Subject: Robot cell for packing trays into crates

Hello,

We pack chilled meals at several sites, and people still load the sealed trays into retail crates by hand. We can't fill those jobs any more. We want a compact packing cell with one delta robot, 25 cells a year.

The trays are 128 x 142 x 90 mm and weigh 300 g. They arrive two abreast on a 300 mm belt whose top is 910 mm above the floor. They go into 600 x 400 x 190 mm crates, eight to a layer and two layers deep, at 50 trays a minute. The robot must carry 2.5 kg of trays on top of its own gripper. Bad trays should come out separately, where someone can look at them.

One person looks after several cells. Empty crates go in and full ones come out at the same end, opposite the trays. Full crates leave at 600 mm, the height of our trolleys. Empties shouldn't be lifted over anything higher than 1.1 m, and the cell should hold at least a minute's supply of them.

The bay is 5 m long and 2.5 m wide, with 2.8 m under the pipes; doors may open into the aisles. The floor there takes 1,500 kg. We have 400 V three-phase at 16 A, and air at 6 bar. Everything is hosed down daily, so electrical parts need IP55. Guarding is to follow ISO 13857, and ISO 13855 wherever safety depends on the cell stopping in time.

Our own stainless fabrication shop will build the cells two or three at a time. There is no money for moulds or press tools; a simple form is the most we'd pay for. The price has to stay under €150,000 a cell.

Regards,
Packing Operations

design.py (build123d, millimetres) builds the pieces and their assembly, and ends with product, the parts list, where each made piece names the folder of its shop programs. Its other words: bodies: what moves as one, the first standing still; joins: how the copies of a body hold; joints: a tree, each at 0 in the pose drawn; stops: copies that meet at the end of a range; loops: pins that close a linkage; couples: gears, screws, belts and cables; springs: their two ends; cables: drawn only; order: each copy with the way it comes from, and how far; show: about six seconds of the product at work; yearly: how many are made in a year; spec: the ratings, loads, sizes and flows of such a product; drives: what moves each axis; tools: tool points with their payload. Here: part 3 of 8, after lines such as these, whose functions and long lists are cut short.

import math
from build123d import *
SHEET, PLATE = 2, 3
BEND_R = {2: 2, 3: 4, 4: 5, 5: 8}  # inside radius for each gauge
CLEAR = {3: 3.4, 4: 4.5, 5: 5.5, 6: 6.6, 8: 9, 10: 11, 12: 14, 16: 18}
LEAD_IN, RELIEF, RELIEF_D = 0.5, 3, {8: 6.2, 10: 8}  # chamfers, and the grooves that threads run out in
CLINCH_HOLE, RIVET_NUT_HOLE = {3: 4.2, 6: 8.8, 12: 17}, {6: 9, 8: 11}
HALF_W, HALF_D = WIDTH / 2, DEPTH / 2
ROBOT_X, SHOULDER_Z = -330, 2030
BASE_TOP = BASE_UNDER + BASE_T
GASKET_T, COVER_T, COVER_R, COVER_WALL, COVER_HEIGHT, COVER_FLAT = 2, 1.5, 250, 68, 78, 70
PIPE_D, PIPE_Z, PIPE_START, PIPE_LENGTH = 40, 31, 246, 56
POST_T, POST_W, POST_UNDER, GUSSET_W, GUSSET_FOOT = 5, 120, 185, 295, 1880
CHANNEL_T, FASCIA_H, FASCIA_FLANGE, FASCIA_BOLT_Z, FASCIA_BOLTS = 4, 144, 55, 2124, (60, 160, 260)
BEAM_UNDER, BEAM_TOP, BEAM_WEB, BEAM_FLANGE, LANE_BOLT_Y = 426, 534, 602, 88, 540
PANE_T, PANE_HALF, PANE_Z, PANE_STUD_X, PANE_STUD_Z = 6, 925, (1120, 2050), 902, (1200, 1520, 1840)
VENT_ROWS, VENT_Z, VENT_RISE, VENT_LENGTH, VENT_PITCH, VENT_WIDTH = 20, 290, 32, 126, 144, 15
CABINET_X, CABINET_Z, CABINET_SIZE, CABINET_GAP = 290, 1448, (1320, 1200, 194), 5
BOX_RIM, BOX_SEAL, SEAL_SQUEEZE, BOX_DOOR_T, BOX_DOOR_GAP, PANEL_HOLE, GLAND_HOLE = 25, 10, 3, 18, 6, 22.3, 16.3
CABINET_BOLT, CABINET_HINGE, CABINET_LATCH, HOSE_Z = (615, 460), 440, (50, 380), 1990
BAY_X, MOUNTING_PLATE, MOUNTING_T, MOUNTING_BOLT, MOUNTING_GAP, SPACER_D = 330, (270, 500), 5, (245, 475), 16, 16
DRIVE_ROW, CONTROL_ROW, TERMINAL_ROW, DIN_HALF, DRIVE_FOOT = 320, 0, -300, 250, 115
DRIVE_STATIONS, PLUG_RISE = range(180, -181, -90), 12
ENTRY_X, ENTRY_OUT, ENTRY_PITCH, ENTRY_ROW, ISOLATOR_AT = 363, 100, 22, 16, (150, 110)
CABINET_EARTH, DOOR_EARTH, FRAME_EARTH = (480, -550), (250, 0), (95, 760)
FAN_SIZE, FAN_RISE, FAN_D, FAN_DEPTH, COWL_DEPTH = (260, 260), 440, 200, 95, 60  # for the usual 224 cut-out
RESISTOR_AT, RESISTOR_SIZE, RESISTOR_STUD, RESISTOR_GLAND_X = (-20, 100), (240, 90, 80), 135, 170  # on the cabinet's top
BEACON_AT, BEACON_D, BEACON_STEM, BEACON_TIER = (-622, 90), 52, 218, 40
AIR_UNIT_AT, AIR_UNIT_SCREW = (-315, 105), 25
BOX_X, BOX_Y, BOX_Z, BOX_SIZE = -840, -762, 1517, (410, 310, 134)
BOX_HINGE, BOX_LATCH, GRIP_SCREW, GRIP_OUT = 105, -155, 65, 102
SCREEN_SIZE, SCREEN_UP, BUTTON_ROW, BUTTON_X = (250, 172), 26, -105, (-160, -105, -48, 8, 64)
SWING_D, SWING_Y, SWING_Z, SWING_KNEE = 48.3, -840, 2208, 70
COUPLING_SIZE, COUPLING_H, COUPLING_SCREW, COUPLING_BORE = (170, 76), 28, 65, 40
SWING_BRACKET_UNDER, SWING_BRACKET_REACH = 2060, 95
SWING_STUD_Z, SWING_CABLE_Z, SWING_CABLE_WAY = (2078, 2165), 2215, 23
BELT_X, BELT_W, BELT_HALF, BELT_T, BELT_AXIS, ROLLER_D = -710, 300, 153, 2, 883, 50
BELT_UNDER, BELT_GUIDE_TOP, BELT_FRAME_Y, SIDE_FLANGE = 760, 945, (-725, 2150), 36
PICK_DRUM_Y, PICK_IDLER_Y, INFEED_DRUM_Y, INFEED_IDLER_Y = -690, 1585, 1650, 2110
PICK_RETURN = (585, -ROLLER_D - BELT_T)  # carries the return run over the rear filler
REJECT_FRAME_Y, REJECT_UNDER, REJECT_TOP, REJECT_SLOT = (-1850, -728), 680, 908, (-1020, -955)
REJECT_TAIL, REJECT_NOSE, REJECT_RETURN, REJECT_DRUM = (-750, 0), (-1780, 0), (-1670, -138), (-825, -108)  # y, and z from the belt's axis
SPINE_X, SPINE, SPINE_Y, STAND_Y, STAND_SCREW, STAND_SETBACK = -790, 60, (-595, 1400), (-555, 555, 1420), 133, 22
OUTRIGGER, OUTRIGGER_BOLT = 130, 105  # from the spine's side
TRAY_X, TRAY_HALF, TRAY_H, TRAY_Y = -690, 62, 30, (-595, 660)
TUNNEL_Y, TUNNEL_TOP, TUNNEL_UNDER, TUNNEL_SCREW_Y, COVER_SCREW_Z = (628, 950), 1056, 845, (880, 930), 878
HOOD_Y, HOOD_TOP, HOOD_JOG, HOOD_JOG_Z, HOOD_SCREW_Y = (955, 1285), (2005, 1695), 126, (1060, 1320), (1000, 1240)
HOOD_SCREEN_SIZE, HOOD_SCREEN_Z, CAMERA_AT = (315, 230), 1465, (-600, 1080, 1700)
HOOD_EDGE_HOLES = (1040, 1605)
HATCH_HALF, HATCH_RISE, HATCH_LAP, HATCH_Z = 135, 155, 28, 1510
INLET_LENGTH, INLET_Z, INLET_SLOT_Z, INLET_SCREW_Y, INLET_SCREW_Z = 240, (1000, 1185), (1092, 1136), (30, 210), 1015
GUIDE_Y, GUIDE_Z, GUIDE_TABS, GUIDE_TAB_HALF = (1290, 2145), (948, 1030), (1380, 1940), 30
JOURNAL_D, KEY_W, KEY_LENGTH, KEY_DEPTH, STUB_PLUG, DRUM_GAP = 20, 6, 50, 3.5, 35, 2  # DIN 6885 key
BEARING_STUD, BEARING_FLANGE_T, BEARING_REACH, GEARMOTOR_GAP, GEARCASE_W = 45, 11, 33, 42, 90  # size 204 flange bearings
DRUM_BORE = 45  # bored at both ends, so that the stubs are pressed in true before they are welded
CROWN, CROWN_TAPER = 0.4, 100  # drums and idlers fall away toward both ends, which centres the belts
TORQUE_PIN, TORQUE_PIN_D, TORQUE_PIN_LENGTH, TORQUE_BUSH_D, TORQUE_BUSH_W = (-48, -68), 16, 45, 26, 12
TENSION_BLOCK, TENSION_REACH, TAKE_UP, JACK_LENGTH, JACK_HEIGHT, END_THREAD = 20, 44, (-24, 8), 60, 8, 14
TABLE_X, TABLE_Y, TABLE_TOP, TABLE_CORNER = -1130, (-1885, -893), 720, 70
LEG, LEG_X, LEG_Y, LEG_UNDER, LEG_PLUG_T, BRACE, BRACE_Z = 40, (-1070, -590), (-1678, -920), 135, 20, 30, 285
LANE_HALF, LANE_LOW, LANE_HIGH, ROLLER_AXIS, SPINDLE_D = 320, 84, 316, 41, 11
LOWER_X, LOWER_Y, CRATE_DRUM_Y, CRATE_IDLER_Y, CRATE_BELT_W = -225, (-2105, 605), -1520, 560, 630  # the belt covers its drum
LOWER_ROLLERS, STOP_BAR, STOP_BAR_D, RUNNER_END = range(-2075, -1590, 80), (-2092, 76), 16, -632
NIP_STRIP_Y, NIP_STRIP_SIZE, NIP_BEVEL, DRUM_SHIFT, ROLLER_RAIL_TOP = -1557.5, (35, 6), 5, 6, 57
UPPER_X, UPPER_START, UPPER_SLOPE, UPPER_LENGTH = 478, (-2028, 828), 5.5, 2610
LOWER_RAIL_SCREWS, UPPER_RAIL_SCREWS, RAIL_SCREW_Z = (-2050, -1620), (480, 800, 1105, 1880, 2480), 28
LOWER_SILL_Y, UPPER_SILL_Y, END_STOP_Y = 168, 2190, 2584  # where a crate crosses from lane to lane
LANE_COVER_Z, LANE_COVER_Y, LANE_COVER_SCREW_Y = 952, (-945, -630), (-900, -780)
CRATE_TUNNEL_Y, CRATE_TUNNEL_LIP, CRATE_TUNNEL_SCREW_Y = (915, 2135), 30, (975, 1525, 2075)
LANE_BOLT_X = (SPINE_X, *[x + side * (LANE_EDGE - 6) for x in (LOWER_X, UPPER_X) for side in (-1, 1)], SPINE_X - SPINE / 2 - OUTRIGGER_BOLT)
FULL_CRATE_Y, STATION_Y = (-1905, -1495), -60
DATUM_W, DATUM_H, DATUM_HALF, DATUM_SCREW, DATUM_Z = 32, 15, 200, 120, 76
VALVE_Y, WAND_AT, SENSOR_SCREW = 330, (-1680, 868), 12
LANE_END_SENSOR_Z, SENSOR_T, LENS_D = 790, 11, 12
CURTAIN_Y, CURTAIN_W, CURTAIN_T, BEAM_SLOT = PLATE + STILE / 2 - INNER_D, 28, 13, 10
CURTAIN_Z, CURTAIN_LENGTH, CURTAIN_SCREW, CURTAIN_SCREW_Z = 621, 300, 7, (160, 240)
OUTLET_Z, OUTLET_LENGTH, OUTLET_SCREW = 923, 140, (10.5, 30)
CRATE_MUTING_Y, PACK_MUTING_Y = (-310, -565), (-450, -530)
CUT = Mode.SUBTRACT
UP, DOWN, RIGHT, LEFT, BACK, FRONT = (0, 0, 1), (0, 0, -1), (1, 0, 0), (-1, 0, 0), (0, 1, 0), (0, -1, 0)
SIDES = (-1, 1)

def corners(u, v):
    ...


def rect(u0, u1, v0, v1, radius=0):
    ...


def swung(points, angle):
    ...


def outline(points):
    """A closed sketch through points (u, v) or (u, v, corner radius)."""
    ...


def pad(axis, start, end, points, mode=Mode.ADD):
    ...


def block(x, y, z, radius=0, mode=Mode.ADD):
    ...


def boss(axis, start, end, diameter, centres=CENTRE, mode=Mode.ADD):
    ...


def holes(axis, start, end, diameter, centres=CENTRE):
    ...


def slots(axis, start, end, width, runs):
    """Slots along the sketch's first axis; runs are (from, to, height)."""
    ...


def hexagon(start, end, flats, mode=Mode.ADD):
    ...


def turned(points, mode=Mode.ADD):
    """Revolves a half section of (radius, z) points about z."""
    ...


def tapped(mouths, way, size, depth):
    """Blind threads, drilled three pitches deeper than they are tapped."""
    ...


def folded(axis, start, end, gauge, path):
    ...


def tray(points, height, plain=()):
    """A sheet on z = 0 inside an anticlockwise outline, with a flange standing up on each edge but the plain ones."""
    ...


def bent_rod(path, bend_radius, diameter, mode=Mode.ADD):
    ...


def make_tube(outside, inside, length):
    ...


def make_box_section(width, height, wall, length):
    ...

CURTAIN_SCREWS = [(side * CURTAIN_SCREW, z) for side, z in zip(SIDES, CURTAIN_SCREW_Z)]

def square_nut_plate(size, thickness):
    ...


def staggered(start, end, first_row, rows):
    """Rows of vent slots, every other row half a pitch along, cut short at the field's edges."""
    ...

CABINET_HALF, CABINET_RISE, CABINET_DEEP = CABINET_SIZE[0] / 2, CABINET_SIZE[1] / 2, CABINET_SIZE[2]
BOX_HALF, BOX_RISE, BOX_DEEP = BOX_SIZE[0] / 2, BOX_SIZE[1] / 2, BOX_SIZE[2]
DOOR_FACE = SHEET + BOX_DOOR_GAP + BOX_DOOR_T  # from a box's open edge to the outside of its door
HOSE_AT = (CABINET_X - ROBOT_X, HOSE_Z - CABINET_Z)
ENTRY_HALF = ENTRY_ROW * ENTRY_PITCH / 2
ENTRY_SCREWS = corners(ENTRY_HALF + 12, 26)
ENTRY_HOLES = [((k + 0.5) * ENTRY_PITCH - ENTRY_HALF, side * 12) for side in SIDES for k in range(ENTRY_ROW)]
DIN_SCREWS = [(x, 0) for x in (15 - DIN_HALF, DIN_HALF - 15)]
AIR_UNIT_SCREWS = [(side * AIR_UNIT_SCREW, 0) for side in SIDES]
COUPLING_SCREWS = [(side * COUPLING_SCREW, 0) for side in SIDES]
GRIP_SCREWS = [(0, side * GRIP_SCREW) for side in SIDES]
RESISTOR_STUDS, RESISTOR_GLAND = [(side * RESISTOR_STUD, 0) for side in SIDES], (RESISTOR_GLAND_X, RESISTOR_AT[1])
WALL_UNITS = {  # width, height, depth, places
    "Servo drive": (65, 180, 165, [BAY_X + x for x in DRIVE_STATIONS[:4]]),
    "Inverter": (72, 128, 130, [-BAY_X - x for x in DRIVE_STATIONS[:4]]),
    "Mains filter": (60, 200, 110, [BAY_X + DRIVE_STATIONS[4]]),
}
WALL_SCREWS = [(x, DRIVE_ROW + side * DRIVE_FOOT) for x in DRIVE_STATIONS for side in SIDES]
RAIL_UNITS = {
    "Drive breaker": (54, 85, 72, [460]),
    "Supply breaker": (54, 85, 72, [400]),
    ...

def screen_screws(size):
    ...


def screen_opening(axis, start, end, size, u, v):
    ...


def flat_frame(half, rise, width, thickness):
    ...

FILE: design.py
def make_cabinet():
    w, h = CABINET_HALF, CABINET_RISE
    with BuildPart() as cabinet:
        tray(corners(w, h), CABINET_DEEP, plain=[0])
        holes("Z", 0, SHEET, CLEAR[12], corners(*CABINET_BOLT))
        holes("Z", 0, SHEET, PIPE_D + 0.5, [HOSE_AT])
        holes("Z", 0, SHEET, 8, [(side * BAY_X + x, y) for side in SIDES for x, y in corners(*MOUNTING_BOLT)])
        holes("Z", 0, SHEET, 6, [CABINET_EARTH])
        holes("Y", h - SHEET, h, PANEL_HOLE, [BEACON_AT])
        holes("Y", h - SHEET, h, 6, [(RESISTOR_AT[0] + u, RESISTOR_AT[1]) for u, _ in RESISTOR_STUDS])
        holes("Y", h - SHEET, h, GLAND_HOLE, [RESISTOR_GLAND])
        holes("X", w - SHEET, w, PANEL_HOLE, [ISOLATOR_AT])
        holes("X", -w, SHEET - w, CLEAR[6], [(AIR_UNIT_AT[0], AIR_UNIT_AT[1] + u) for u, _ in AIR_UNIT_SCREWS])
    return cabinet.part


def make_cabinet_floor():
    w = CABINET_HALF - SHEET
    with BuildPart() as floor:
        pad("Y", 0, SHEET, [(-w, SHEET, BEND_R[SHEET]), (w, SHEET, BEND_R[SHEET]), (w, CABINET_DEEP), (-w, CABINET_DEEP)])
        pad("Y", 0, SHEET, rect(ENTRY_X - ENTRY_HALF, ENTRY_X + ENTRY_HALF, ENTRY_OUT - 24, ENTRY_OUT + 24, 4), CUT)
        holes("Y", 0, SHEET, CLEAR[4], [(ENTRY_X + u, ENTRY_OUT + v) for u, v in ENTRY_SCREWS])
    return floor.part


def make_cabinet_rim():
    with BuildPart() as rim:
        flat_frame(CABINET_HALF, CABINET_RISE, BOX_RIM, SHEET)
        block((-BOX_RIM, BOX_RIM), (-CABINET_RISE, CABINET_RISE), (0, SHEET))
    return rim.part


CABINET_LEAF = CABINET_HALF / 2 - 2  # half a door's width


def make_cabinet_door():  # the left one hangs upside down, so the fan is low and the outlet high
    with BuildPart() as door:
        tray(corners(CABINET_LEAF, CABINET_RISE), BOX_DOOR_T)
        holes("Z", 0, SHEET, PANEL_HOLE, [(CABINET_LATCH[0] + CABINET_LEAF - CABINET_HALF, side * CABINET_LATCH[1]) for side in SIDES])
        holes("Z", 0, SHEET, 6, [DOOR_EARTH])
        screen_opening("Z", 0, SHEET, FAN_SIZE, 0, FAN_RISE)
    return door.part


def filter_housing():
    """A louvred frame for a filter mat, under a hose-proof cowl that is open below; y up, z out from the door."""
    half, mat = FAN_SIZE[0] / 2, FAN_SIZE[0] / 2 - 19
    pad("X", -half, half, [(-half, 0), (half, 0), (half, 12), (half - 25, COWL_DEPTH, 6), (-half, COWL_DEPTH)])
    pad("X", SHEET - half, half - SHEET, [(-half, 10), (half - SHEET, 10), (half - 27, COWL_DEPTH - SHEET), (-half, COWL_DEPTH - SHEET)], CUT)
    block((-mat, mat), (-mat, mat), (-25, 0), 3)
    block((PLATE - mat, mat - PLATE), (PLATE - mat, mat - PLATE), (PLATE - 25, 0), mode=CUT)  # the mat isn't drawn
    holes("Z", -25, 0, FAN_D)
    slots("Z", 0, 10, 14, [(-FAN_D / 2, FAN_D / 2, y) for y in range(-90, 91, 20)])
    holes("Z", 0, 8, 4, screen_screws(FAN_SIZE))


def make_filter_fan():
    with BuildPart() as fan:
        filter_housing()
        turned(rect(FAN_D / 2, FAN_D / 2 + PLATE, -FAN_DEPTH, -25))
        boss("Z", -FAN_DEPTH, -35, 80)  # the motor; its impeller and finger guard aren't drawn
        for turn in (45, 135):
            pad("Z", -FAN_DEPTH, 5 - FAN_DEPTH, swung(corners(FAN_D / 2 + 1, 5), turn))
    return fan.part


def make_outlet_filter():
    with BuildPart() as outlet:
        filter_housing()
    return outlet.part


def make_braking_resistor():  # a sealed element in a slotted touch guard
    x, y, height = RESISTOR_SIZE[0] / 2, RESISTOR_SIZE[1] / 2, RESISTOR_SIZE[2]
    with BuildPart() as resistor:
        block((-RESISTOR_STUD - 12, RESISTOR_STUD + 12), (-y, y), (0, PANE_T), 6)
        pad("X", -x, x, [(-y, 0), (y, 0), (y, height, 6), (-y, height, 6)])
        pad("X", SHEET - x, x - SHEET, rect(SHEET - y, y - SHEET, PANE_T, height - SHEET, 4), CUT)
        slots("Y", -y, y, 6, [(15 - x, x - 15, z) for z in range(16, height - 10, 12)])
        block((-x, x), (-15, 15), (25, height - 15))
        holes("Z", 0, PANE_T, CLEAR[6], RESISTOR_STUDS)
    return resistor.part


def make_door_seal(half, rise):  # z = 0 on the door's edge; drawn a little into the rim that squeezes it
    with BuildPart() as seal:
        block((-half, half), (-rise, rise), (0, BOX_DOOR_GAP + SEAL_SQUEEZE), 2)
        block((SHEET - half, half - SHEET), (SHEET - rise, rise - SHEET), (-BOX_SEAL, 0), 2)
        block((BOX_SEAL - half, half - BOX_SEAL), (BOX_SEAL - rise, rise - BOX_SEAL), (-BOX_SEAL, BOX_SEAL), 4, CUT)
    return seal.part


def make_cabinet_spacer():
    return make_tube(34, CLEAR[10], CABINET_GAP)


def make_mounting_plate():
    half, rise = MOUNTING_PLATE
    with BuildPart() as plate:
        block((-half, half), (-rise, rise), (0, MOUNTING_T), 8)
        holes("Z", 0, MOUNTING_T, 10, corners(*MOUNTING_BOLT))
        holes("Z", 0, MOUNTING_T, 5, WALL_SCREWS + [(x, row) for x, _ in DIN_SCREWS for row in (CONTROL_ROW, TERMINAL_ROW)])
    return plate.part


def make_mounting_spacer():
    return make_tube(SPACER_D, SPACER_D - 2 * PLATE, MOUNTING_GAP)


def make_hose_spigot():
    r, bore = PIPE_D / 2, PIPE_D / 2 - 2.5
    with BuildPart() as spigot:
        turned([(bore, -PIPE_LENGTH), (r, -PIPE_LENGTH), (r, -4), (r + 5, -4), (r + 5, 0), (r, 0), (r, 10), (bore, 10)])
    return spigot.part


def make_wall_unit(name):
    width, height, depth, _ = WALL_UNITS[name]
    x, y = width / 2, height / 2
    with BuildPart() as unit:
        block((-x, x), (-DRIVE_FOOT - 7, DRIVE_FOOT + 7), (0, PLATE), 3)
        block((-x, x), (-y, y), (PLATE, depth - 8), 3)
        block((8 - x, x - 8), (y - 50, y - 10), (depth - 8, depth))
        for side in SIDES:  # keyed plugs above and below
            block((side * 9, side * 27), (-y - PLUG_RISE, y + PLUG_RISE), (10, depth - 12))
        holes("Z", 0, PLATE, CLEAR[5], [(0, side * DRIVE_FOOT) for side in SIDES])
    return unit.part


def make_din_rail():  # EN 60715 TH35
    half = [(13.5, 0), (13.5, 6.5), (17.5, 6.5), (17.5, 7.5), (12.5, 7.5), (12.5, 1)]
    with BuildPart() as rail:
        pad("X", -DIN_HALF, DIN_HALF, half + [(-y, z) for y, z in half[::-1]])
        holes("Z", 0, 1, CLEAR[5] + 0.7, DIN_SCREWS)
    return rail.part


def make_rail_unit(name):  # its foot clips round the rail's lips
    width, height, depth, _ = RAIL_UNITS[name]
    half = [(height / 2, 4), (height / 2, 0.7 * depth), (height / 4, 0.7 * depth), (height / 4, depth)]
    clip = [(16.9, 4), (16.9, 6.5), (17.5, 6.5), (17.5, 7.5)]
    with BuildPart() as unit:
        pad("X", -width / 2, width / 2, half + [(-y, z) for y, z in half[::-1]])
        pad("X", -width / 2, width / 2, clip + [(-y, z) for y, z in clip[::-1]], CUT)
    return unit.part


def make_entry_plate():
    with BuildPart() as plate:
        block((-ENTRY_HALF - 22, ENTRY_HALF + 22), (-36, 36), (0, 14), 8)
        holes("Z", 0, 14, 13, ENTRY_HOLES)  # each grommet grips its own cable; all are drawn at the largest size
        holes("Z", 0, 10, 4, ENTRY_SCREWS)
    return plate.part


def make_panel_nut():
    with BuildPart() as nut:
        hexagon(0, 5, 27)
        holes("Z", 0, 5, 22)
    return nut.part


def panel_device(head, bore=0):
    """A device for a 22 mm hole: threaded barrel below z = 0, and its head's half section above."""
    turned([(bore, -DOOR_FACE), (11, -DOOR_FACE), (11, 0), *head, (bore, head[-1][1])])


def make_push_button():
    with BuildPart() as button:
        panel_device([(15, 0), (15, 10), (12, 10), (12, 13, 1)])
    return button.part


def make_emergency_stop():
    with BuildPart() as button:
        panel_device([(15, 0), (15, 12), (10, 12), (10, 20), (20, 20), (20, 33, 7)])
    return button.part


def make_isolator():
    with BuildPart() as switch:
        panel_device([(32, 0), (32, 14, 3)])
        block((-6, 6), (-28, 28), (14, 32), 4)
    return switch.part


def make_latch_barrel():
    with BuildPart() as barrel:
        panel_device([(14, 0), (14, 5, 2)], bore=6)
    return barrel.part


def make_latch_cam():  # the tongue points along +x
    with BuildPart() as cam:
        turned([(0, -DOOR_FACE), (5.95, -DOOR_FACE), (5.95, 5.05), (9, 5.05), (9, 8), (0, 8)])
        turned(rect(2.5, 4.8, 0, 8), CUT)  # only a 5 mm double-bit key turns it
        block((-1, 1), (-4, 4), (0, 7))
        block((-9, 35), (-9, 9), (-DOOR_FACE - 5, -DOOR_FACE), 6)
        for side in SIDES:  # ramps draw the door onto its seal
            pad("X", 10, 35, [(side * 2, -DOOR_FACE), (side * 9, -DOOR_FACE - SEAL_SQUEEZE - 1), (side * 9, -DOOR_FACE)][::side], CUT)
        pad("Y", -9, 9, [(31, -DOOR_FACE), (35, -DOOR_FACE - 2), (35, -DOOR_FACE)], CUT)
    return cam.part


def make_beacon_stem():
    with BuildPart() as stem:
        panel_device([(28, 0), (28, 12), (22, 20), (22, BEACON_STEM)], bore=5)
    return stem.part


def make_beacon_tier(height):
    with BuildPart() as tier:
        boss("Z", 0, height, BEACON_D)
        chamfer(tier.edges().filter_by(GeomType.CIRCLE), 1.5)
    return tier.part


AIR_UNIT_AXIS, GAUGE_PORT = [(0, 32)], [(-24, 14)]


def make_air_unit():  # y up, z out from the wall
    with BuildPart() as body:
        block((-45, 45), (-42, 42), (0, 62), 6)
        holes("Z", 0, 12, 6, AIR_UNIT_SCREWS)
        holes("X", 29, 45, 21, AIR_UNIT_AXIS)  # G1/2 inlet
        holes("Y", -42, 42, 36, AIR_UNIT_AXIS)
        holes("Z", 52, 62, 10, GAUGE_PORT)
    return body.part


def make_air_bonnet():
    with BuildPart() as bonnet:
        boss("Y", 30, 42, 36, AIR_UNIT_AXIS)
        boss("Y", 42, 95, 52, AIR_UNIT_AXIS)
        boss("Y", 95, 135, 46, AIR_UNIT_AXIS)
    return bonnet.part


def make_air_bowl():
    with BuildPart() as bowl:
        boss("Y", -155, -42, 48, AIR_UNIT_AXIS)
        fillet(bowl.edges().sort_by(Axis.Y)[0], 10)
        boss("Y", -180, -155, 16, AIR_UNIT_AXIS)
        boss("Y", -42, -30, 36, AIR_UNIT_AXIS)
        holes("Y", -145, -30, 30, AIR_UNIT_AXIS)
    return bowl.part


def make_pressure_switch():
    with BuildPart() as switch:
        block((-38, 2), (-14, 40), (62, 82), 5)
        boss("Z", 54, 62, 10, GAUGE_PORT)
    return switch.part


def make_operator_box():
    out = BOX_Y - SWING_Y
    with BuildPart() as box:
        tray(corners(BOX_HALF, BOX_RISE), BOX_DEEP)
        holes("Y", 0, BOX_RISE, COUPLING_BORE, [(0, out)])
        holes("Y", 0, BOX_RISE, CLEAR[8], [(u, out) for u, _ in COUPLING_SCREWS])
        holes("X", -BOX_HALF, BOX_HALF, CLEAR[6], [(v, GRIP_OUT) for _, v in GRIP_SCREWS])
    return box.part


def make_operator_box_rim():
    with BuildPart() as rim:
        flat_frame(BOX_HALF, BOX_RISE, BOX_RIM, SHEET)
    return rim.part


def make_operator_box_door():  # seen from inside, so x runs the other way
    with BuildPart() as door:
        tray(corners(BOX_HALF, BOX_RISE), BOX_DOOR_T)
        screen_opening("Z", 0, SHEET, SCREEN_SIZE, 0, SCREEN_UP)
        holes("Z", 0, SHEET, PANEL_HOLE, [(-BOX_LATCH, 0), *[(-x, BUTTON_ROW) for x in BUTTON_X]])
    return door.part


def make_screen_case(size):
    x, y = size[0] / 2, size[1] / 2
    with BuildPart() as case:
        block((-x, x), (-y, y), (0, 10), 4)
        block((19 - x, x - 19), (19 - y, y - 19), (-38, 0), 3)
        holes("Z", 0, 8, 4, screen_screws(size))
    return case.part


def make_screen_glass(size, border):
    with BuildPart() as glass:
        block((border - size[0] / 2, size[0] / 2 - border), (border - size[1] / 2, size[1] / 2 - border), (10, 11))
    return glass.part


def make_box_grip():
    with BuildPart() as grip:
        pad("X", -14, 14, [(-82, 0), (82, 0), (82, 40, 28), (-82, 40, 28)])
        pad("X", -14, 14, [(-52, 0), (52, 0), (52, 24, 14), (-52, 24, 14)], CUT)
        holes("Z", 0, 12, 6, GRIP_SCREWS)
    return grip.part


def coupling_plate(thickness):
    block((-COUPLING_SIZE[0] / 2, COUPLING_SIZE[0] / 2), (-COUPLING_SIZE[1] / 2, COUPLING_SIZE[1] / 2), (0, thickness), 12)
    holes("Z", 0, thickness, COUPLING_BORE)
    holes("Z", 0, thickness, CLEAR[8], COUPLING_SCREWS)


def make_coupling_block():
    with BuildPart() as spacer:
        coupling_plate(COUPLING_H)
    return spacer.part


def make_swing_arm_flange():
    with BuildPart() as flange:
        coupling_plate(POST_T)
    return flange.part


SWING_FOOT = BOX_Z + BOX_RISE + COUPLING_H + POST_T
SWING_MITRE = 22.5
SWING_DROP, SWING_SLANT, SWING_REACH = SWING_Z - SWING_KNEE - SWING_FOOT, SWING_KNEE * math.sqrt(2), -HALF_D - POST_T - SWING_Y - SWING_KNEE


def mitred_tube(length, start, end):
    """A length of the swing arm along z; the mitres shorten its +x side."""
    r = SWING_D / 2 + 1
    low, high = r * math.tan(math.radians(start)), r * math.tan(math.radians(end))
    turned(rect(SWING_D / 2 - SHEET, SWING_D / 2, -r, length + r))
    pad("Y", -r, r, [(-r, -low), (r, low), (r, length - high), (-r, length + high)], Mode.INTERSECT)


def make_swing_arm_drop():
    with BuildPart() as tube:
        mitred_tube(SWING_DROP, 0, SWING_MITRE)
    return tube.part


def make_swing_arm_knee():
    with BuildPart() as tube:
        mitred_tube(SWING_SLANT, SWING_MITRE, SWING_MITRE)
    return tube.part


def make_swing_arm_reach():
    with BuildPart() as tube:
        mitred_tube(SWING_REACH, SWING_MITRE, 0)
    return tube.part


BRACKET_UNDER, BRACKET_TOP = SWING_BRACKET_UNDER - FASCIA_BOLT_Z, SWING_Z + 8 - FASCIA_BOLT_Z


def make_swing_arm_gusset():  # z = 0 on the bracket's bolt
    tip, under, top = -SWING_BRACKET_REACH, BRACKET_UNDER, BRACKET_TOP
    with BuildPart() as gusset:
        pad("X", -PLATE / 2, PLATE / 2, [(-POST_T, under), (-POST_T, top), (tip, top, 4), (tip, top - 30, 4), (-20, under, 4)])
    return gusset.part


def make_swing_arm_bracket():  # z = 0 on its bolt
    half, axis = SWING_D / 2 + PLATE, SWING_Z - FASCIA_BOLT_Z
    with BuildPart() as bracket:
        pad("Y", -POST_T, 0, [(-half, BRACKET_UNDER), (half, BRACKET_UNDER), (half, axis + half, 20), (-half, axis + half, 20)])
        holes("Y", -POST_T, 0, SWING_CABLE_WAY, [(0, SWING_CABLE_Z - FASCIA_BOLT_Z)])  # cable way
        holes("Y", -POST_T, 0, CLEAR[12])
        holes("Y", -POST_T, 0, 9.5, [(0, z - FASCIA_BOLT_Z) for z in SWING_STUD_Z])
    return bracket.part


def make_grommet():
    r, half = SWING_CABLE_WAY / 2 + 0.85, POST_T / 2
    barb = [(0, -half - 3), (r - 0.5, -half - 3), (r + 1, -half), (r, -half)]
    with BuildPart() as grommet:
        turned([*barb, (r, half), (r + 2.5, half), (r + 2.5, half + 2), (0, half + 2)])
        for side, bore in zip(SIDES, (5.6, 6.6)):
            holes("Z", -2 * POST_T, POST_T, bore, [(4 * side, 0)])
    return grommet.part


HOSE_START = (ROBOT_X, PIPE_START + PIPE_LENGTH - 22, SHOULDER_Z + BASE_TOP + GASKET_T - 0.3 + PIPE_Z)
HOSE_FALL, HOSE_RUN = HOSE_Z - HOSE_START[2], HALF_D + CABINET_GAP - PIPE_LENGTH + 22 - HOSE_START[1]
HOSE_PATH, HOSE_BEND = [(0, 0, 0), (0, 90, 0), (0, HOSE_RUN - 110, HOSE_FALL), (0, HOSE_RUN, HOSE_FALL)], 100


def make_cable_hose():
    with BuildPart() as hose:
        bent_rod(HOSE_PATH, HOSE_BEND, PIPE_D + 6)
        bent_rod(HOSE_PATH, HOSE_BEND, PIPE_D - 0.2, CUT)
    return hose.part


def make_hose_clamp():
    r = PIPE_D / 2 + 2.9
    with BuildPart() as clamp:
        turned(rect(r, r + 0.8, -5, 5))
        block((-9, 9), (-r - 8, -r - 0.3), (-5, 5))
    return clamp.part


# ---------------------------------------------------------------- product belts; x from their centre line, z from the top rollers' axis
BELT_OUTER, LANE_OUTER = BELT_HALF + PLATE, LANE_HALF + PLATE
SENSOR_SCREWS = [(side * SENSOR_SCREW, 0) for side in SIDES]
BELT_NUT_Y = (*TUNNEL_SCREW_Y, *HOOD_SCREW_Y, *GUIDE_TABS)
LANE_COVER_SCREWS = [(y, LANE_COVER_Z - 18) for y in LANE_COVER_SCREW_Y]
STATION_SENSOR, OUTFEED_SENSOR, QUEUE_SENSOR = (STATION_Y, 785), (-1200, 720), (1980, 112)
LANDING_SENSOR, ENTRY_SENSOR, PACK_SENSOR = (360, 785), (1570, 112), (1700, 928)
CRATE_MUTING, PACK_MUTING = [(y, STATION_SENSOR[1]) for y in CRATE_MUTING_Y], [(y, PACK_SENSOR[1]) for y in PACK_MUTING_Y]
OUTLET_SCREWS = [(-OUTLET_SCREW[0], OUTLET_LENGTH / 2 + side * OUTLET_SCREW[1]) for side in SIDES]


def side_section(side, half, start, end, under, top):
    """A conveyor's side plate, with its foot folded inward."""
    outer = half + PLATE
    folded("Y", start, end, PLATE, [(side * (outer - SIDE_FLANGE), under), (side * outer, under), (side * outer, top)][::side])


def belt_holes(diameter, points):
    holes("X", -BELT_OUTER - SHEET, BELT_OUTER + SHEET, diameter, [(y, z - BELT_AXIS) for y, z in points])


def sensor_holes(at):
    return [(at[0] + u, at[1]) for u, _ in SENSOR_SCREWS]


def bearing_holes(half, drums, turn=0, opening=ROLLER_D + 2):  # with its bearings off, a drum draws out through the opening
    holes("X", -half, half, opening, drums)
    holes("X", -half, half, 8, [(y + u, z + v) for y, z in drums for u, v in swung(BEARING_STUDS, turn)])


def tension_slots(half, rollers, way=1):
    start, end = sorted(way * travel for travel in TAKE_UP)
    slots("X", -half, half, CLEAR[8], [(y + start - CLEAR[8] / 2, y + end + CLEAR[8] / 2, z) for y, z in rollers])


def belt_side(side):
    under = BELT_UNDER - BELT_AXIS
    side_section(side, BELT_HALF, *BELT_FRAME_Y, under, BELT_GUIDE_TOP - BELT_AXIS)
    bearing_holes(BELT_OUTER, [(PICK_DRUM_Y, 0), (INFEED_DRUM_Y, 0)])
    belt_holes(CLINCH_HOLE[6], [(y, COVER_SCREW_Z) for y in BELT_NUT_Y])
    tension_slots(BELT_OUTER, [(PICK_IDLER_Y, 0), (INFEED_IDLER_Y, 0)])
    holes("X", -BELT_OUTER, BELT_OUTER, CLEAR[8], [PICK_RETURN])
    beams = rect(CURTAIN_Y - BEAM_SLOT / 2, CURTAIN_Y + BEAM_SLOT / 2, OUTLET_Z - BELT_AXIS, TUNNEL_TOP - BELT_AXIS, 3)
    pad("X", -BELT_OUTER, BELT_OUTER, beams, CUT)  # for the outlet curtain's lowest beams
    holes("Z", under, under + PLATE, CLINCH_HOLE[6], [(side * STAND_SCREW, y + STAND_SETBACK) for y in STAND_Y])


def make_left_belt_side():
    with BuildPart() as plate:
        belt_side(-1)
    return plate.part


def make_right_belt_side():
    with BuildPart() as plate:
        belt_side(1)
        sensors = [STATION_SENSOR, LANDING_SENSOR, PACK_SENSOR, *CRATE_MUTING, *PACK_MUTING]
        belt_holes(3, [hole for at in sensors for hole in sensor_holes(at)])
        belt_holes(3, [(CURTAIN_Y + u, CURTAIN_Z + v) for u, v in CURTAIN_SCREWS])
        belt_holes(LENS_D + 1, [PACK_SENSOR, *PACK_MUTING])
    return plate.part

def reject_side(side):
    front, top, nose = REJECT_FRAME_Y[0], REJECT_TOP - BELT_AXIS, REJECT_NOSE[0] - 20
    side_section(side, BELT_HALF, *REJECT_FRAME_Y, REJECT_UNDER - BELT_AXIS, top)
    pad(
        "X", -BELT_OUTER, BELT_OUTER,
        [(front, -50), (front + 16, -32), (nose, -32, 6), (nose, top - 12), (nose + 12, top), (front, top)], CUT
    )
    bearing_holes(BELT_OUTER, [REJECT_DRUM])
    holes("X", -BELT_OUTER, BELT_OUTER, CLEAR[8], [REJECT_TAIL, REJECT_RETURN])
    tension_slots(BELT_OUTER, [REJECT_NOSE], -1)
    belt_holes(CLINCH_HOLE[6], [(-y, COVER_SCREW_Z) for y in TUNNEL_SCREW_Y])


def make_left_reject_side():
    with BuildPart() as plate:
        reject_side(-1)
        slots("X", -BELT_OUTER, 0, CLEAR[8], [(*REJECT_SLOT, -13)])
    return plate.part


def make_right_reject_side():
    with BuildPart() as plate:
        reject_side(1)
        belt_holes(3, sensor_holes(OUTFEED_SENSOR) + sensor_holes(WAND_AT))
    return plate.part


BED_CLEAR, PICK_BED_PITCH = ROLLER_D / 2 + 7, (PICK_IDLER_Y + TAKE_UP[0] - PICK_DRUM_Y) / 2 - ROLLER_D / 2


def slider_bed(half, start, end):
    """The sheet that a belt slides on between two rollers, z = 0 on their axis."""
    top = ROLLER_D / 2
    folded("Y", start + BED_CLEAR, end - BED_CLEAR, SHEET, [(half, top - 15), (half, top), (-half, top), (-half, top - 15)])
    drains = [(-half / 2, half / 2, start + (end - start) * k / 3) for k in (1, 2)]
    slots("Z", top - SHEET, top, 8, drains)  # for wash-down water


def make_pick_bed():  # one of two sections
    with BuildPart() as bed:
        slider_bed(BELT_HALF, 0, PICK_BED_PITCH + ROLLER_D)
    return bed.part


def make_infeed_bed():
    with BuildPart() as bed:
        slider_bed(BELT_HALF, 0, INFEED_IDLER_Y + TAKE_UP[0] - INFEED_DRUM_Y)
    return bed.part


def make_reject_bed():
    with BuildPart() as bed:
        slider_bed(BELT_HALF, -TAKE_UP[0], REJECT_TAIL[0] - REJECT_NOSE[0])
    return bed.part


def make_crate_bed():
    with BuildPart() as bed:
        slider_bed(LANE_HALF, CRATE_DRUM_Y, CRATE_IDLER_Y + TAKE_UP[0])
    return bed.part


def make_belt(width, rollers):
    """An endless belt round rollers at (y, z)."""
    with BuildPart() as belt:
        with BuildSketch(Plane.YZ):
            for radius, mode in ((ROLLER_D / 2 + BELT_T, Mode.ADD), (ROLLER_D / 2, CUT)):
                if len(rollers) == 2:
                    SlotCenterPoint((Vector(rollers[0]) + Vector(rollers[1])) / 2, rollers[1], 2 * radius, mode=mode)
                else:
                    offset(outline(rollers), radius, mode=mode)
        extrude(amount=width / 2, both=True)
    return belt.part


def crowned(start, end):
    r = ROLLER_D / 2
    turned([(0, start), (r - CROWN, start), (r, start + CROWN_TAPER), (r, end - CROWN_TAPER), (r - CROWN, end), (0, end)])


def make_drum(half):
    length = 2 * (half - DRUM_GAP - PLATE)
    with BuildPart() as drum:
        crowned(0, length)
        holes("Z", 0, length, ROLLER_D - 2 * PLATE)
        for start in (0, length - STUB_PLUG - 1):
            holes("Z", start, start + STUB_PLUG + 1, DRUM_BORE)
    return drum.part


def make_belt_drum():
    return make_drum(BELT_HALF)


def make_crate_drum():
    return make_drum(LANE_HALF)


STUB_FACE = -PLATE - DRUM_GAP  # a drum's end, from the outside of its side plate
DRIVE_JOURNAL = GEARMOTOR_GAP + GEARCASE_W - 1
KEY_AT = GEARMOTOR_GAP + GEARCASE_W / 2 - 5


def drum_stub(end):
    plug, r, rim, collar = DRUM_BORE / 2 + 0.01, JOURNAL_D / 2 - 0.01, ROLLER_D / 2 - CROWN, STUB_FACE - PLATE
    spigot = [(0, collar - STUB_PLUG), (plug - 1, collar - STUB_PLUG), (plug, collar - STUB_PLUG + 1), (plug, collar)]
    turned([*spigot, (rim, collar), (rim, STUB_FACE), (r, STUB_FACE, 1.5), (r, end - 1), (r - 1, end), (0, end)])


def make_drum_stub():
    with BuildPart() as stub:
        drum_stub(BEARING_REACH + 1)
    return stub.part


def make_drive_stub():
    with BuildPart() as stub:
        drum_stub(DRIVE_JOURNAL)
        tapped([(0, 0, DRIVE_JOURNAL)], DOWN, 8, END_THREAD)
        with BuildSketch(Plane.YZ.offset(JOURNAL_D / 2 - KEY_DEPTH)):
            with Locations((0, KEY_AT)):
                SlotOverall(KEY_LENGTH, KEY_W, rotation=90)
        extrude(amount=KEY_W, mode=CUT)
    return stub.part


def make_key(width, length):  # DIN 6885 A
    with BuildPart() as key:
        with BuildSketch(Plane.YZ):
            SlotOverall(length, width, rotation=90)
        extrude(amount=width)
    return key.part


BEARING_STUDS = [(0, side * BEARING_STUD) for side in SIDES]


def make_flange_bearing():
    with BuildPart() as housing:
        pad("Z", 0, BEARING_FLANGE_T, [(0, -72, 12), (34, 0, 30), (0, 72, 12), (-34, 0, 30)])
        turned([(0, 0), (29, 0), (29, 26, 5), (0, 26)])
        holes("Z", 0, 26, 29.1)
        holes("Z", 8, 22, 40.1)
        holes("Z", 0, BEARING_FLANGE_T, 10, BEARING_STUDS)
    return housing.part


def make_bearing_insert():
    with BuildPart() as ring:
        boss("Z", 2, BEARING_REACH, 29)
        boss("Z", 8.05, 21.95, 40)
        holes("Z", 0, BEARING_REACH, JOURNAL_D)
        holes("X", -15, 0, 5, [(0, BEARING_REACH - 3.5)])
    return ring.part


def make_gearmotor(case, motor_d, length, box_on_top=False):
    """A worm gearmotor: z along the hollow shaft, the motor along -y."""
    half, middle, r = case / 2, GEARCASE_W / 2, motor_d / 2
    neck = -0.42 * length
    with BuildPart() as unit:
        block((-half, half), (-half, half), (4, GEARCASE_W - 4), 12)
        for turn in range(0, 360, 90):  # pockets between the diagonal ribs
            pad("Z", GEARCASE_W - 16, GEARCASE_W, swung([(10, 0), (half - 5, 19 - half, 3), (half - 5, half - 19, 3)], turn), CUT)
        boss("Z", 0, middle, 0.7 * case)
        boss("Z", middle, GEARCASE_W, 0.56 * case)
        holes("Z", GEARCASE_W - 14, GEARCASE_W, 7, corners(half - 12, half - 12))
        pad(  # torque arm
            "Z", -5, 0,
            [(0, 36, 10), (36, 0, 10), (TORQUE_PIN[0] + 2, TORQUE_PIN[1] - 20, 10), (TORQUE_PIN[0] - 18, TORQUE_PIN[1] - 2, 10)]
        )
        pad("Y", neck, -half, rect(-0.36 * case, 0.36 * case, 8, GEARCASE_W - 8, 14))
        pad("Y", 55 - length, neck, rect(-r, r, middle - r, middle + r, 0.3 * motor_d))
        boss("Y", -length, 55 - length, motor_d - 2, [(0, middle)])
        fillet(unit.edges().sort_by(Axis.Y)[0], 12)
        if box_on_top:
            pad("X", r - 2, r + 32, rect(neck - 105, neck - 10, middle - 42, middle + 42, 8))
            pad("X", r, r + 42, rect(neck - 101, neck - 14, middle - 38, middle + 38, 8))  # lid
        else:
            block((-42, 42), (neck - 105, neck - 10), (middle + r - 8, middle + r + 28), 8)
            block((-38, 38), (neck - 101, neck - 14), (middle + r, middle + r + 38), 8)  # lid
        holes("Z", -5, GEARCASE_W, 35.1)
        holes("Z", 25, 65, 62)
        boss("Z", -TORQUE_BUSH_W, 0, TORQUE_BUSH_D + 8, [TORQUE_PIN])
        holes("Z", -TORQUE_BUSH_W, 0, TORQUE_BUSH_D, [TORQUE_PIN])
    return unit.part


def make_hollow_shaft():  # with its worm wheel
    with BuildPart() as shaft:
        boss("Z", BEARING_REACH - GEARMOTOR_GAP, GEARCASE_W + 1, 35)
        boss("Z", 25.1, 64.9, 60)
        holes("Z", -GEARMOTOR_GAP, GEARCASE_W + 1, JOURNAL_D)
        block((0, JOURNAL_D / 2 + 2.8), (-KEY_W / 2, KEY_W / 2), (-GEARMOTOR_GAP, GEARCASE_W + 1), mode=CUT)
    return shaft.part


def make_torque_pin():
    with BuildPart() as pin:
        boss("Z", 0, TORQUE_PIN_LENGTH, TORQUE_PIN_D)
        chamfer(pin.edges().sort_by(Axis.Z)[-1], 2 * LEAD_IN)
    return pin.part


def make_roller_spindle(half, diameter, tapped_ends):
    with BuildPart() as spindle:
        boss("Z", -half, half, diameter)
        boss("Z", 25 - half, half - 25, diameter + 4)
        if tapped_ends:
            for side in SIDES:
                holes("Z", side * (half - 18), side * half, 8)
    return spindle.part


def roller_bore(half, diameter):
    holes("Z", -half, half, diameter + 0.1)
    holes("Z", 24.9 - half, half - 24.9, ROLLER_D - 3)


def make_roller_shell(half, diameter, gap):
    with BuildPart() as shell:
        boss("Z", gap - half, half - gap, ROLLER_D)
        roller_bore(half, diameter)
    return shell.part


def make_idler_shell(half):
    with BuildPart() as shell:
        crowned(DRUM_GAP - half, half - DRUM_GAP)
        roller_bore(half, JOURNAL_D)
    return shell.part


def make_tension_block():  # z out from the side plate, x along the jack screw
    half = TENSION_BLOCK / 2
    with BuildPart() as nut:
        block((-half, half), (-half, half), (0, TENSION_BLOCK))
        holes("X", -half, half, 8, [(0, JACK_HEIGHT)])
    return nut.part


VALVE_SCREWS = [(0, side * 92) for side in SIDES]
SPINE_NUTS = [(0, side * LANE_BOLT_Y - SPINE_Y[0]) for side in SIDES]
SPINE_VALVE_NUTS = [(0, VALVE_Y + y - SPINE_Y[0]) for _, y in VALVE_SCREWS]


def make_spine():
    tube = make_box_section(SPINE, SPINE, PLATE, SPINE_Y[1] - SPINE_Y[0])
    with BuildPart() as spine:
        add(tube)
        holes("Y", 0, SPINE, RIVET_NUT_HOLE[8], SPINE_NUTS)
        holes("Y", -SPINE, 0, RIVET_NUT_HOLE[6], SPINE_VALVE_NUTS)
    return spine.part


def make_outrigger():  # gives the spine a second line of bolts against rolling
    tube = make_box_section(SPINE, SPINE, PLATE, OUTRIGGER)
    with BuildPart() as foot:
        add(tube)
        holes("Y", -SPINE, 0, RIVET_NUT_HOLE[8], [(0, OUTRIGGER_BOLT)])
    return foot.part


SPINE_END_HALF = BELT_OUTER + 15


def make_spine_end():
    return make_box_section(SPINE, SPINE, PLATE, 2 * SPINE_END_HALF)


def make_spine_cap():
    half = (SPINE - PLATE) / 2
    with BuildPart() as cap:
        block((-half, half), (-half, half), (0, PLATE), 5)
        holes("Z", 0, PLATE, 10)
    return cap.part


def make_belt_stand():  # z = 0 on the spine
    height, foot, half = BELT_UNDER - BEAM_TOP - SPINE, SPINE_X - BELT_X, BELT_HALF - 5
    with BuildPart() as stand:
        folded("X", -half, half, CHANNEL_T, [(SIDE_FLANGE, height), (0, height), (0, 0)])
        for side in SIDES:
            pad("Y", 0, CHANNEL_T, [(side * half, height - 40), (foot + side * 24, 0), (side * half, 0)], CUT)
        holes("Z", height - CHANNEL_T, height, 7.5, [(side * STAND_SCREW, STAND_SETBACK) for side in SIDES])
    return stand.part


def make_cable_tray():
    with BuildPart() as channel:
        folded("Y", *TRAY_Y, SHEET, [(-TRAY_HALF, TRAY_H), (-TRAY_HALF, 0), (TRAY_HALF, 0), (TRAY_HALF, TRAY_H)])
    return channel.part


def tunnel(end):
    outer, top, under = BELT_OUTER + SHEET, TUNNEL_TOP - BELT_AXIS, TUNNEL_UNDER - BELT_AXIS
    start, frame = -TUNNEL_Y[1], -TUNNEL_Y[0]
    notch = [(-860, under), (end, under), (end, 66), (-735, 66, 6), (-735, 24), (-860, 24, 6)]  # clears the drum's bearings
    folded("Y", start, end, SHEET, [(outer, under), (outer, top), (-outer, top), (-outer, under)])
    pad("X", -outer, outer, notch, CUT)
    slots("X", -outer, 0, VENT_WIDTH, [run for run in staggered(start + 22, frame - 22, 50, 4) if run[2] > 66 or run[1] < -745])
    belt_holes(7.5, [(-y, COVER_SCREW_Z) for y in TUNNEL_SCREW_Y])


def make_front_tunnel():
    with BuildPart() as guard:
        tunnel(CURTAIN_Y - BEAM_SLOT / 2)  # it reaches in to the outlet curtain, and carries both its bars
        belt_holes(CLINCH_HOLE[3], [(CURTAIN_Y + u, OUTLET_Z + v) for u, v in OUTLET_SCREWS])
        holes("X", 0, BELT_OUTER + SHEET, CLINCH_HOLE[6], [(y, z - BELT_AXIS) for y, z in LANE_COVER_SCREWS])
    return guard.part


def make_rear_tunnel():
    with BuildPart() as guard:
        tunnel(-TUNNEL_Y[0])
        mirror(about=Plane.XZ, mode=Mode.REPLACE)
    return guard.part


HOOD_LENGTH = HOOD_Y[1] - HOOD_Y[0]
HOOD_LEVELS = [z - BELT_AXIS for z in (TUNNEL_UNDER, *HOOD_JOG_Z, *HOOD_TOP)]


def hood_line(side, start, end):
    """The inside of a hood wall in (x, z), from height start up to end."""
    x, (_, low, high, _, _) = side * BELT_OUTER, HOOD_LEVELS
    return [(x, start), (x, low), (x + HOOD_JOG, high), (x + HOOD_JOG, end)]


def hood_side(side):
    under, _, _, front, rear = HOOD_LEVELS
    folded("Y", 0, HOOD_LENGTH, SHEET, hood_line(side, under, front)[::-side])
    pad("X", -BELT_W, BELT_W, [(0, front), (HOOD_LENGTH, rear), (HOOD_LENGTH, front)], CUT)
    belt_holes(7.5, [(y - HOOD_Y[0], COVER_SCREW_Z) for y in HOOD_SCREW_Y])


def make_left_hood_side():
    with BuildPart() as wall:
        hood_side(-1)
        screen_opening("X", -BELT_OUTER, 0, HOOD_SCREEN_SIZE, HOOD_LENGTH / 2, HOOD_SCREEN_Z - BELT_AXIS)
        belt_holes(5, [(HOOD_LENGTH - 14, z) for z in HOOD_EDGE_HOLES])
    return wall.part


def make_right_hood_side():
    with BuildPart() as wall:
        hood_side(1)
    return wall.part


def hood_end(top):
    left, right = [hood_line(side, TUNNEL_TOP - BELT_AXIS - 28, top) for side in SIDES]  # 118 above the belt
    pad("Y", 0, SHEET, [(x, z, 4) for x, z in right + left[::-1]])


def make_hood_front():
    with BuildPart() as wall:
        hood_end(HOOD_LEVELS[3] - SHEET)
    return wall.part


def make_hood_back():
    with BuildPart() as wall:
        hood_end(HOOD_LEVELS[4])
        holes("Y", 0, SHEET, GLAND_HOLE, HOOD_GLANDS)
        holes("Y", 0, SHEET, PANEL_HOLE, [HOOD_STOP])
        pad("Y", 0, SHEET, [(x, z, 20) for x, z in on_hatch(corners(HATCH_HALF - HATCH_LAP, HATCH_RISE - HATCH_LAP))], CUT)
        holes("Y", 0, SHEET, CLINCH_HOLE[6], on_hatch(HATCH_SCREWS))
    return wall.part


def on_hatch(points):
    return [(HOOD_JOG + u, HATCH_Z - BELT_AXIS + v) for u, v in points]


def make_hood_hatch():  # the camera and the screen are reached through it
    with BuildPart() as hatch:
        pad("Y", 0, SHEET, rect(-HATCH_HALF, HATCH_HALF, -HATCH_RISE, HATCH_RISE, 10))
        holes("Y", 0, SHEET, 7.5, HATCH_SCREWS)
    return hatch.part


HOOD_GLANDS, HOOD_STOP = [(170, 330), (205, 330), (222, 375)], (40, 400)
HATCH_SCREWS = corners(HATCH_HALF - HATCH_LAP / 2, HATCH_RISE - HATCH_LAP / 2)
HOOD_PITCH = math.degrees(math.atan2(HOOD_TOP[0] - HOOD_TOP[1], HOOD_LENGTH))


def make_hood_roof():
    with BuildPart() as roof:
        block((-BELT_OUTER - SHEET, BELT_OUTER + SHEET), (0, HOOD_LENGTH / math.cos(math.radians(HOOD_PITCH))), (0, SHEET), 2)
    return roof.part


def make_cable_gland():
    with BuildPart() as gland:
        turned([(4, -8), (8, -8), (8, 0), (7.6, 0), (7.6, 5.5), (10.6, 5.5), (10.6, 20), (7.6, 25), (4, 25)])
        hexagon(0, 3.5, 19)
        holes("Z", 0, 3.5, 8)
    return gland.part


CAMERA_SCREWS = [(0, side * 16) for side in SIDES]


def make_camera_bracket():
    with BuildPart() as channel:
        folded("X", -BELT_OUTER, BELT_OUTER, SHEET, [(-22, -36), (0, -36), (0, 36), (-22, 36)])
        holes("Y", -SHEET, 0, CLEAR[4], [(CAMERA_AT[0] - BELT_X - HOOD_JOG, v) for _, v in CAMERA_SCREWS])
    return channel.part


def make_camera():  # y up
    with BuildPart() as camera:
        block((-36, 36), (-55, 55), (0, 50), 6)
        boss("Y", -100, -55, 34, [(0, 25)])
        boss("Y", -115, -100, 90, [(0, 25)])
        holes("Y", -115, -105, 28, [(0, 25)])
        holes("Z", 0, 8, 4, CAMERA_SCREWS)
    return camera.part


def make_infeed_guide():
    start, end = 0, GUIDE_Y[1] - GUIDE_Y[0]
    under, top, foot = [z - BELT_AXIS for z in (*GUIDE_Z, TUNNEL_UNDER)]
    tabs = [y - GUIDE_Y[0] for y in GUIDE_TABS]
    edge = [(y + side * GUIDE_TAB_HALF, z) for y in tabs for side in SIDES for z in (foot, under)[::side]]
    with BuildPart() as guide:
        pad(
            "X", -CHANNEL_T / 2, CHANNEL_T / 2,
            [(y, z, 6) for y, z in [(start, under), *edge, (end, under), (end, top), (start, top)]]
        )
        belt_holes(7.5, [(y, COVER_SCREW_Z) for y in tabs])
        belt_holes(4, [(y, INLET_SCREW_Z) for y in INLET_SCREW_Y])
    return guide.part


INLET_OUTER = BELT_OUTER + CHANNEL_T + SHEET


def make_inlet_cover():  # astride the guides, behind the hood
    under, top = [z - BELT_AXIS for z in INLET_Z]
    with BuildPart() as cover:
        folded("Y", 0, INLET_LENGTH, SHEET, [(INLET_OUTER, under), (INLET_OUTER, top), (-INLET_OUTER, top), (-INLET_OUTER, under)])
        slots("X", -INLET_OUTER, INLET_OUTER, 8, [(15, INLET_LENGTH - 15, z - BELT_AXIS) for z in INLET_SLOT_Z])
        holes("X", -INLET_OUTER, INLET_OUTER, 5, [(y, INLET_SCREW_Z - BELT_AXIS) for y in INLET_SCREW_Y])
    return cover.part


def make_side_table():  # drawn upside down: x outward from the belt, y back from the free end
    width, length = BELT_X - BELT_OUTER - TABLE_X, TABLE_Y[1] - TABLE_Y[0]
    with BuildPart() as table:
        tray([(0, 0), (width - TABLE_CORNER, 0), (width, TABLE_CORNER), (width, length), (0, length)], TABLE_TOP - REJECT_UNDER)
    return table.part


LEG_SPAN = LEG_X[1] - LEG_X[0] - LEG


def make_table_leg():
    return make_box_section(LEG, LEG, SHEET, TABLE_TOP - SHEET - LEG_UNDER)


def make_belt_leg():
    return make_box_section(LEG, LEG, SHEET, REJECT_UNDER - LEG_UNDER)


def make_leg_bar():
    return make_box_section(BRACE, BRACE, SHEET, LEG_SPAN)


def make_leg_plug():
    with BuildPart() as plate:
        square_nut_plate(LEG, LEG_PLUG_T)
    return plate.part


def make_photocell():
    with BuildPart() as sensor:
        block((-17, 17), (-10, 10), (0, SENSOR_T), 2)
        boss("Z", SENSOR_T, SENSOR_T + 2, LENS_D)
        holes("Z", 0, SENSOR_T, CLEAR[3], SENSOR_SCREWS)
    return sensor.part


def make_light_curtain(length, screws):  # sender or receiver; y up, the beams along z
    with BuildPart() as bar:
        block((-CURTAIN_W / 2, CURTAIN_W / 2), (0, length), (0, CURTAIN_T), 2)
        block((-3, 3), (4, length - 4), (CURTAIN_T - 1, CURTAIN_T), 2, CUT)
        holes("Z", 0, CURTAIN_T, CLEAR[3], screws)
    return bar.part


def make_wand_switch():  # y up; the wand lies across the belt
    with BuildPart() as switch:
        block((-20, 20), (-12, 20), (0, 11), 3)
        block((-20, 20), (12, 106), (0, 24), 4)
        boss("Z", -260, 0, 6, [(0, 94)])
        holes("Z", 0, 11, CLEAR[3], SENSOR_SCREWS)
    return switch.part


# ---------------------------------------------------------------- crate lanes; x from their centre line, z from their underside
CRATE_AXIS, LANE_TOP = ROLLER_AXIS - BELT_T, ROLLER_AXIS + ROLLER_D / 2
LANE_SILL = LANE_TOP - 2
SLOPE = math.tan(math.radians(UPPER_SLOPE))
CRATE_TUNNEL_SCREWS = [(y, LANE_HIGH - 18) for y in CRATE_TUNNEL_SCREW_Y]


def upper_lane_z(y):
    return UPPER_START[1] - (y - UPPER_START[0]) * SLOPE


def on_upper_lane(y, z):
    """A point of the cell in the sloping lane's own (y, z)."""
    return swung([(y - UPPER_START[0], z - UPPER_START[1])], UPPER_SLOPE)[0]


def lower_side(side):
    side_section(side, LANE_HALF, *LOWER_Y, 0, LANE_LOW)
    ear, low, notch = LOWER_Y[0] + 45, ROLLER_AXIS + 19, JOURNAL_D / 2 + 2
    pad("X", -LANE_OUTER, LANE_OUTER, [(ear, LANE_LOW), (ear, low, 6), (RUNNER_END - 30, low), (RUNNER_END, LANE_LOW)], CUT)
    bearing_holes(LANE_OUTER, [(CRATE_DRUM_Y, CRATE_AXIS)], 90, 2 * notch)
    way_out = rect(CRATE_DRUM_Y - notch, CRATE_DRUM_Y + notch + DRUM_SHIFT, CRATE_AXIS - notch, LANE_LOW, notch)
    pad("X", -LANE_OUTER, LANE_OUTER, way_out, CUT)  # this drum moves back from the nip strip and lifts out
    holes("X", -LANE_OUTER, LANE_OUTER, CLEAR[6], [STOP_BAR, *[(y, RAIL_SCREW_Z) for y in LOWER_RAIL_SCREWS]])
    holes("Z", 0, PLATE, 8, corners(LANE_BOLT_X[2] - LOWER_X, LANE_BOLT_Y))  # for flush studs, under the return run
    tension_slots(LANE_OUTER, [(CRATE_IDLER_Y, CRATE_AXIS)])


def make_left_lower_side():
    with BuildPart() as plate:
        lower_side(-1)
        fillet(plate.edges().filter_by(Axis.X).group_by(Axis.Z)[-1], 6)
    return plate.part


def make_right_lower_side():
    sill = [(LOWER_SILL_Y - 20, LANE_LOW), (LOWER_SILL_Y, LANE_SILL), (LOWER_Y[1], LANE_SILL), (LOWER_Y[1], LANE_LOW)]
    with BuildPart() as plate:
        lower_side(1)
        fillet(plate.edges().filter_by(Axis.X).group_by(Axis.Z)[-1], 6)
        pad("X", 0, LANE_OUTER, sill, CUT)
        holes("X", 0, LANE_OUTER, CLEAR[5], [(STATION_Y + side * DATUM_SCREW, DATUM_Z) for side in SIDES])
    return plate.part


def upper_side(side):
    side_section(side, LANE_HALF, 0, UPPER_LENGTH, 0, LANE_HIGH)
    heel, heel_top = END_STOP_Y + BRACE / 2, LANE_SILL + BRACE  # backs the end stop
    inner = [(UPPER_SILL_Y - 40, LANE_HIGH), (UPPER_SILL_Y, LANE_SILL), (heel, LANE_SILL), (heel, heel_top)]
    inner += [(UPPER_LENGTH, heel_top), (UPPER_LENGTH, LANE_HIGH)]
    pad("X", -LANE_OUTER, LANE_OUTER, inner, CUT)
    holes("X", -LANE_OUTER, LANE_OUTER, CLEAR[6], [(y, RAIL_SCREW_Z) for y in UPPER_RAIL_SCREWS])
    holes("X", -LANE_OUTER, LANE_OUTER, 7.5, CRATE_TUNNEL_SCREWS)
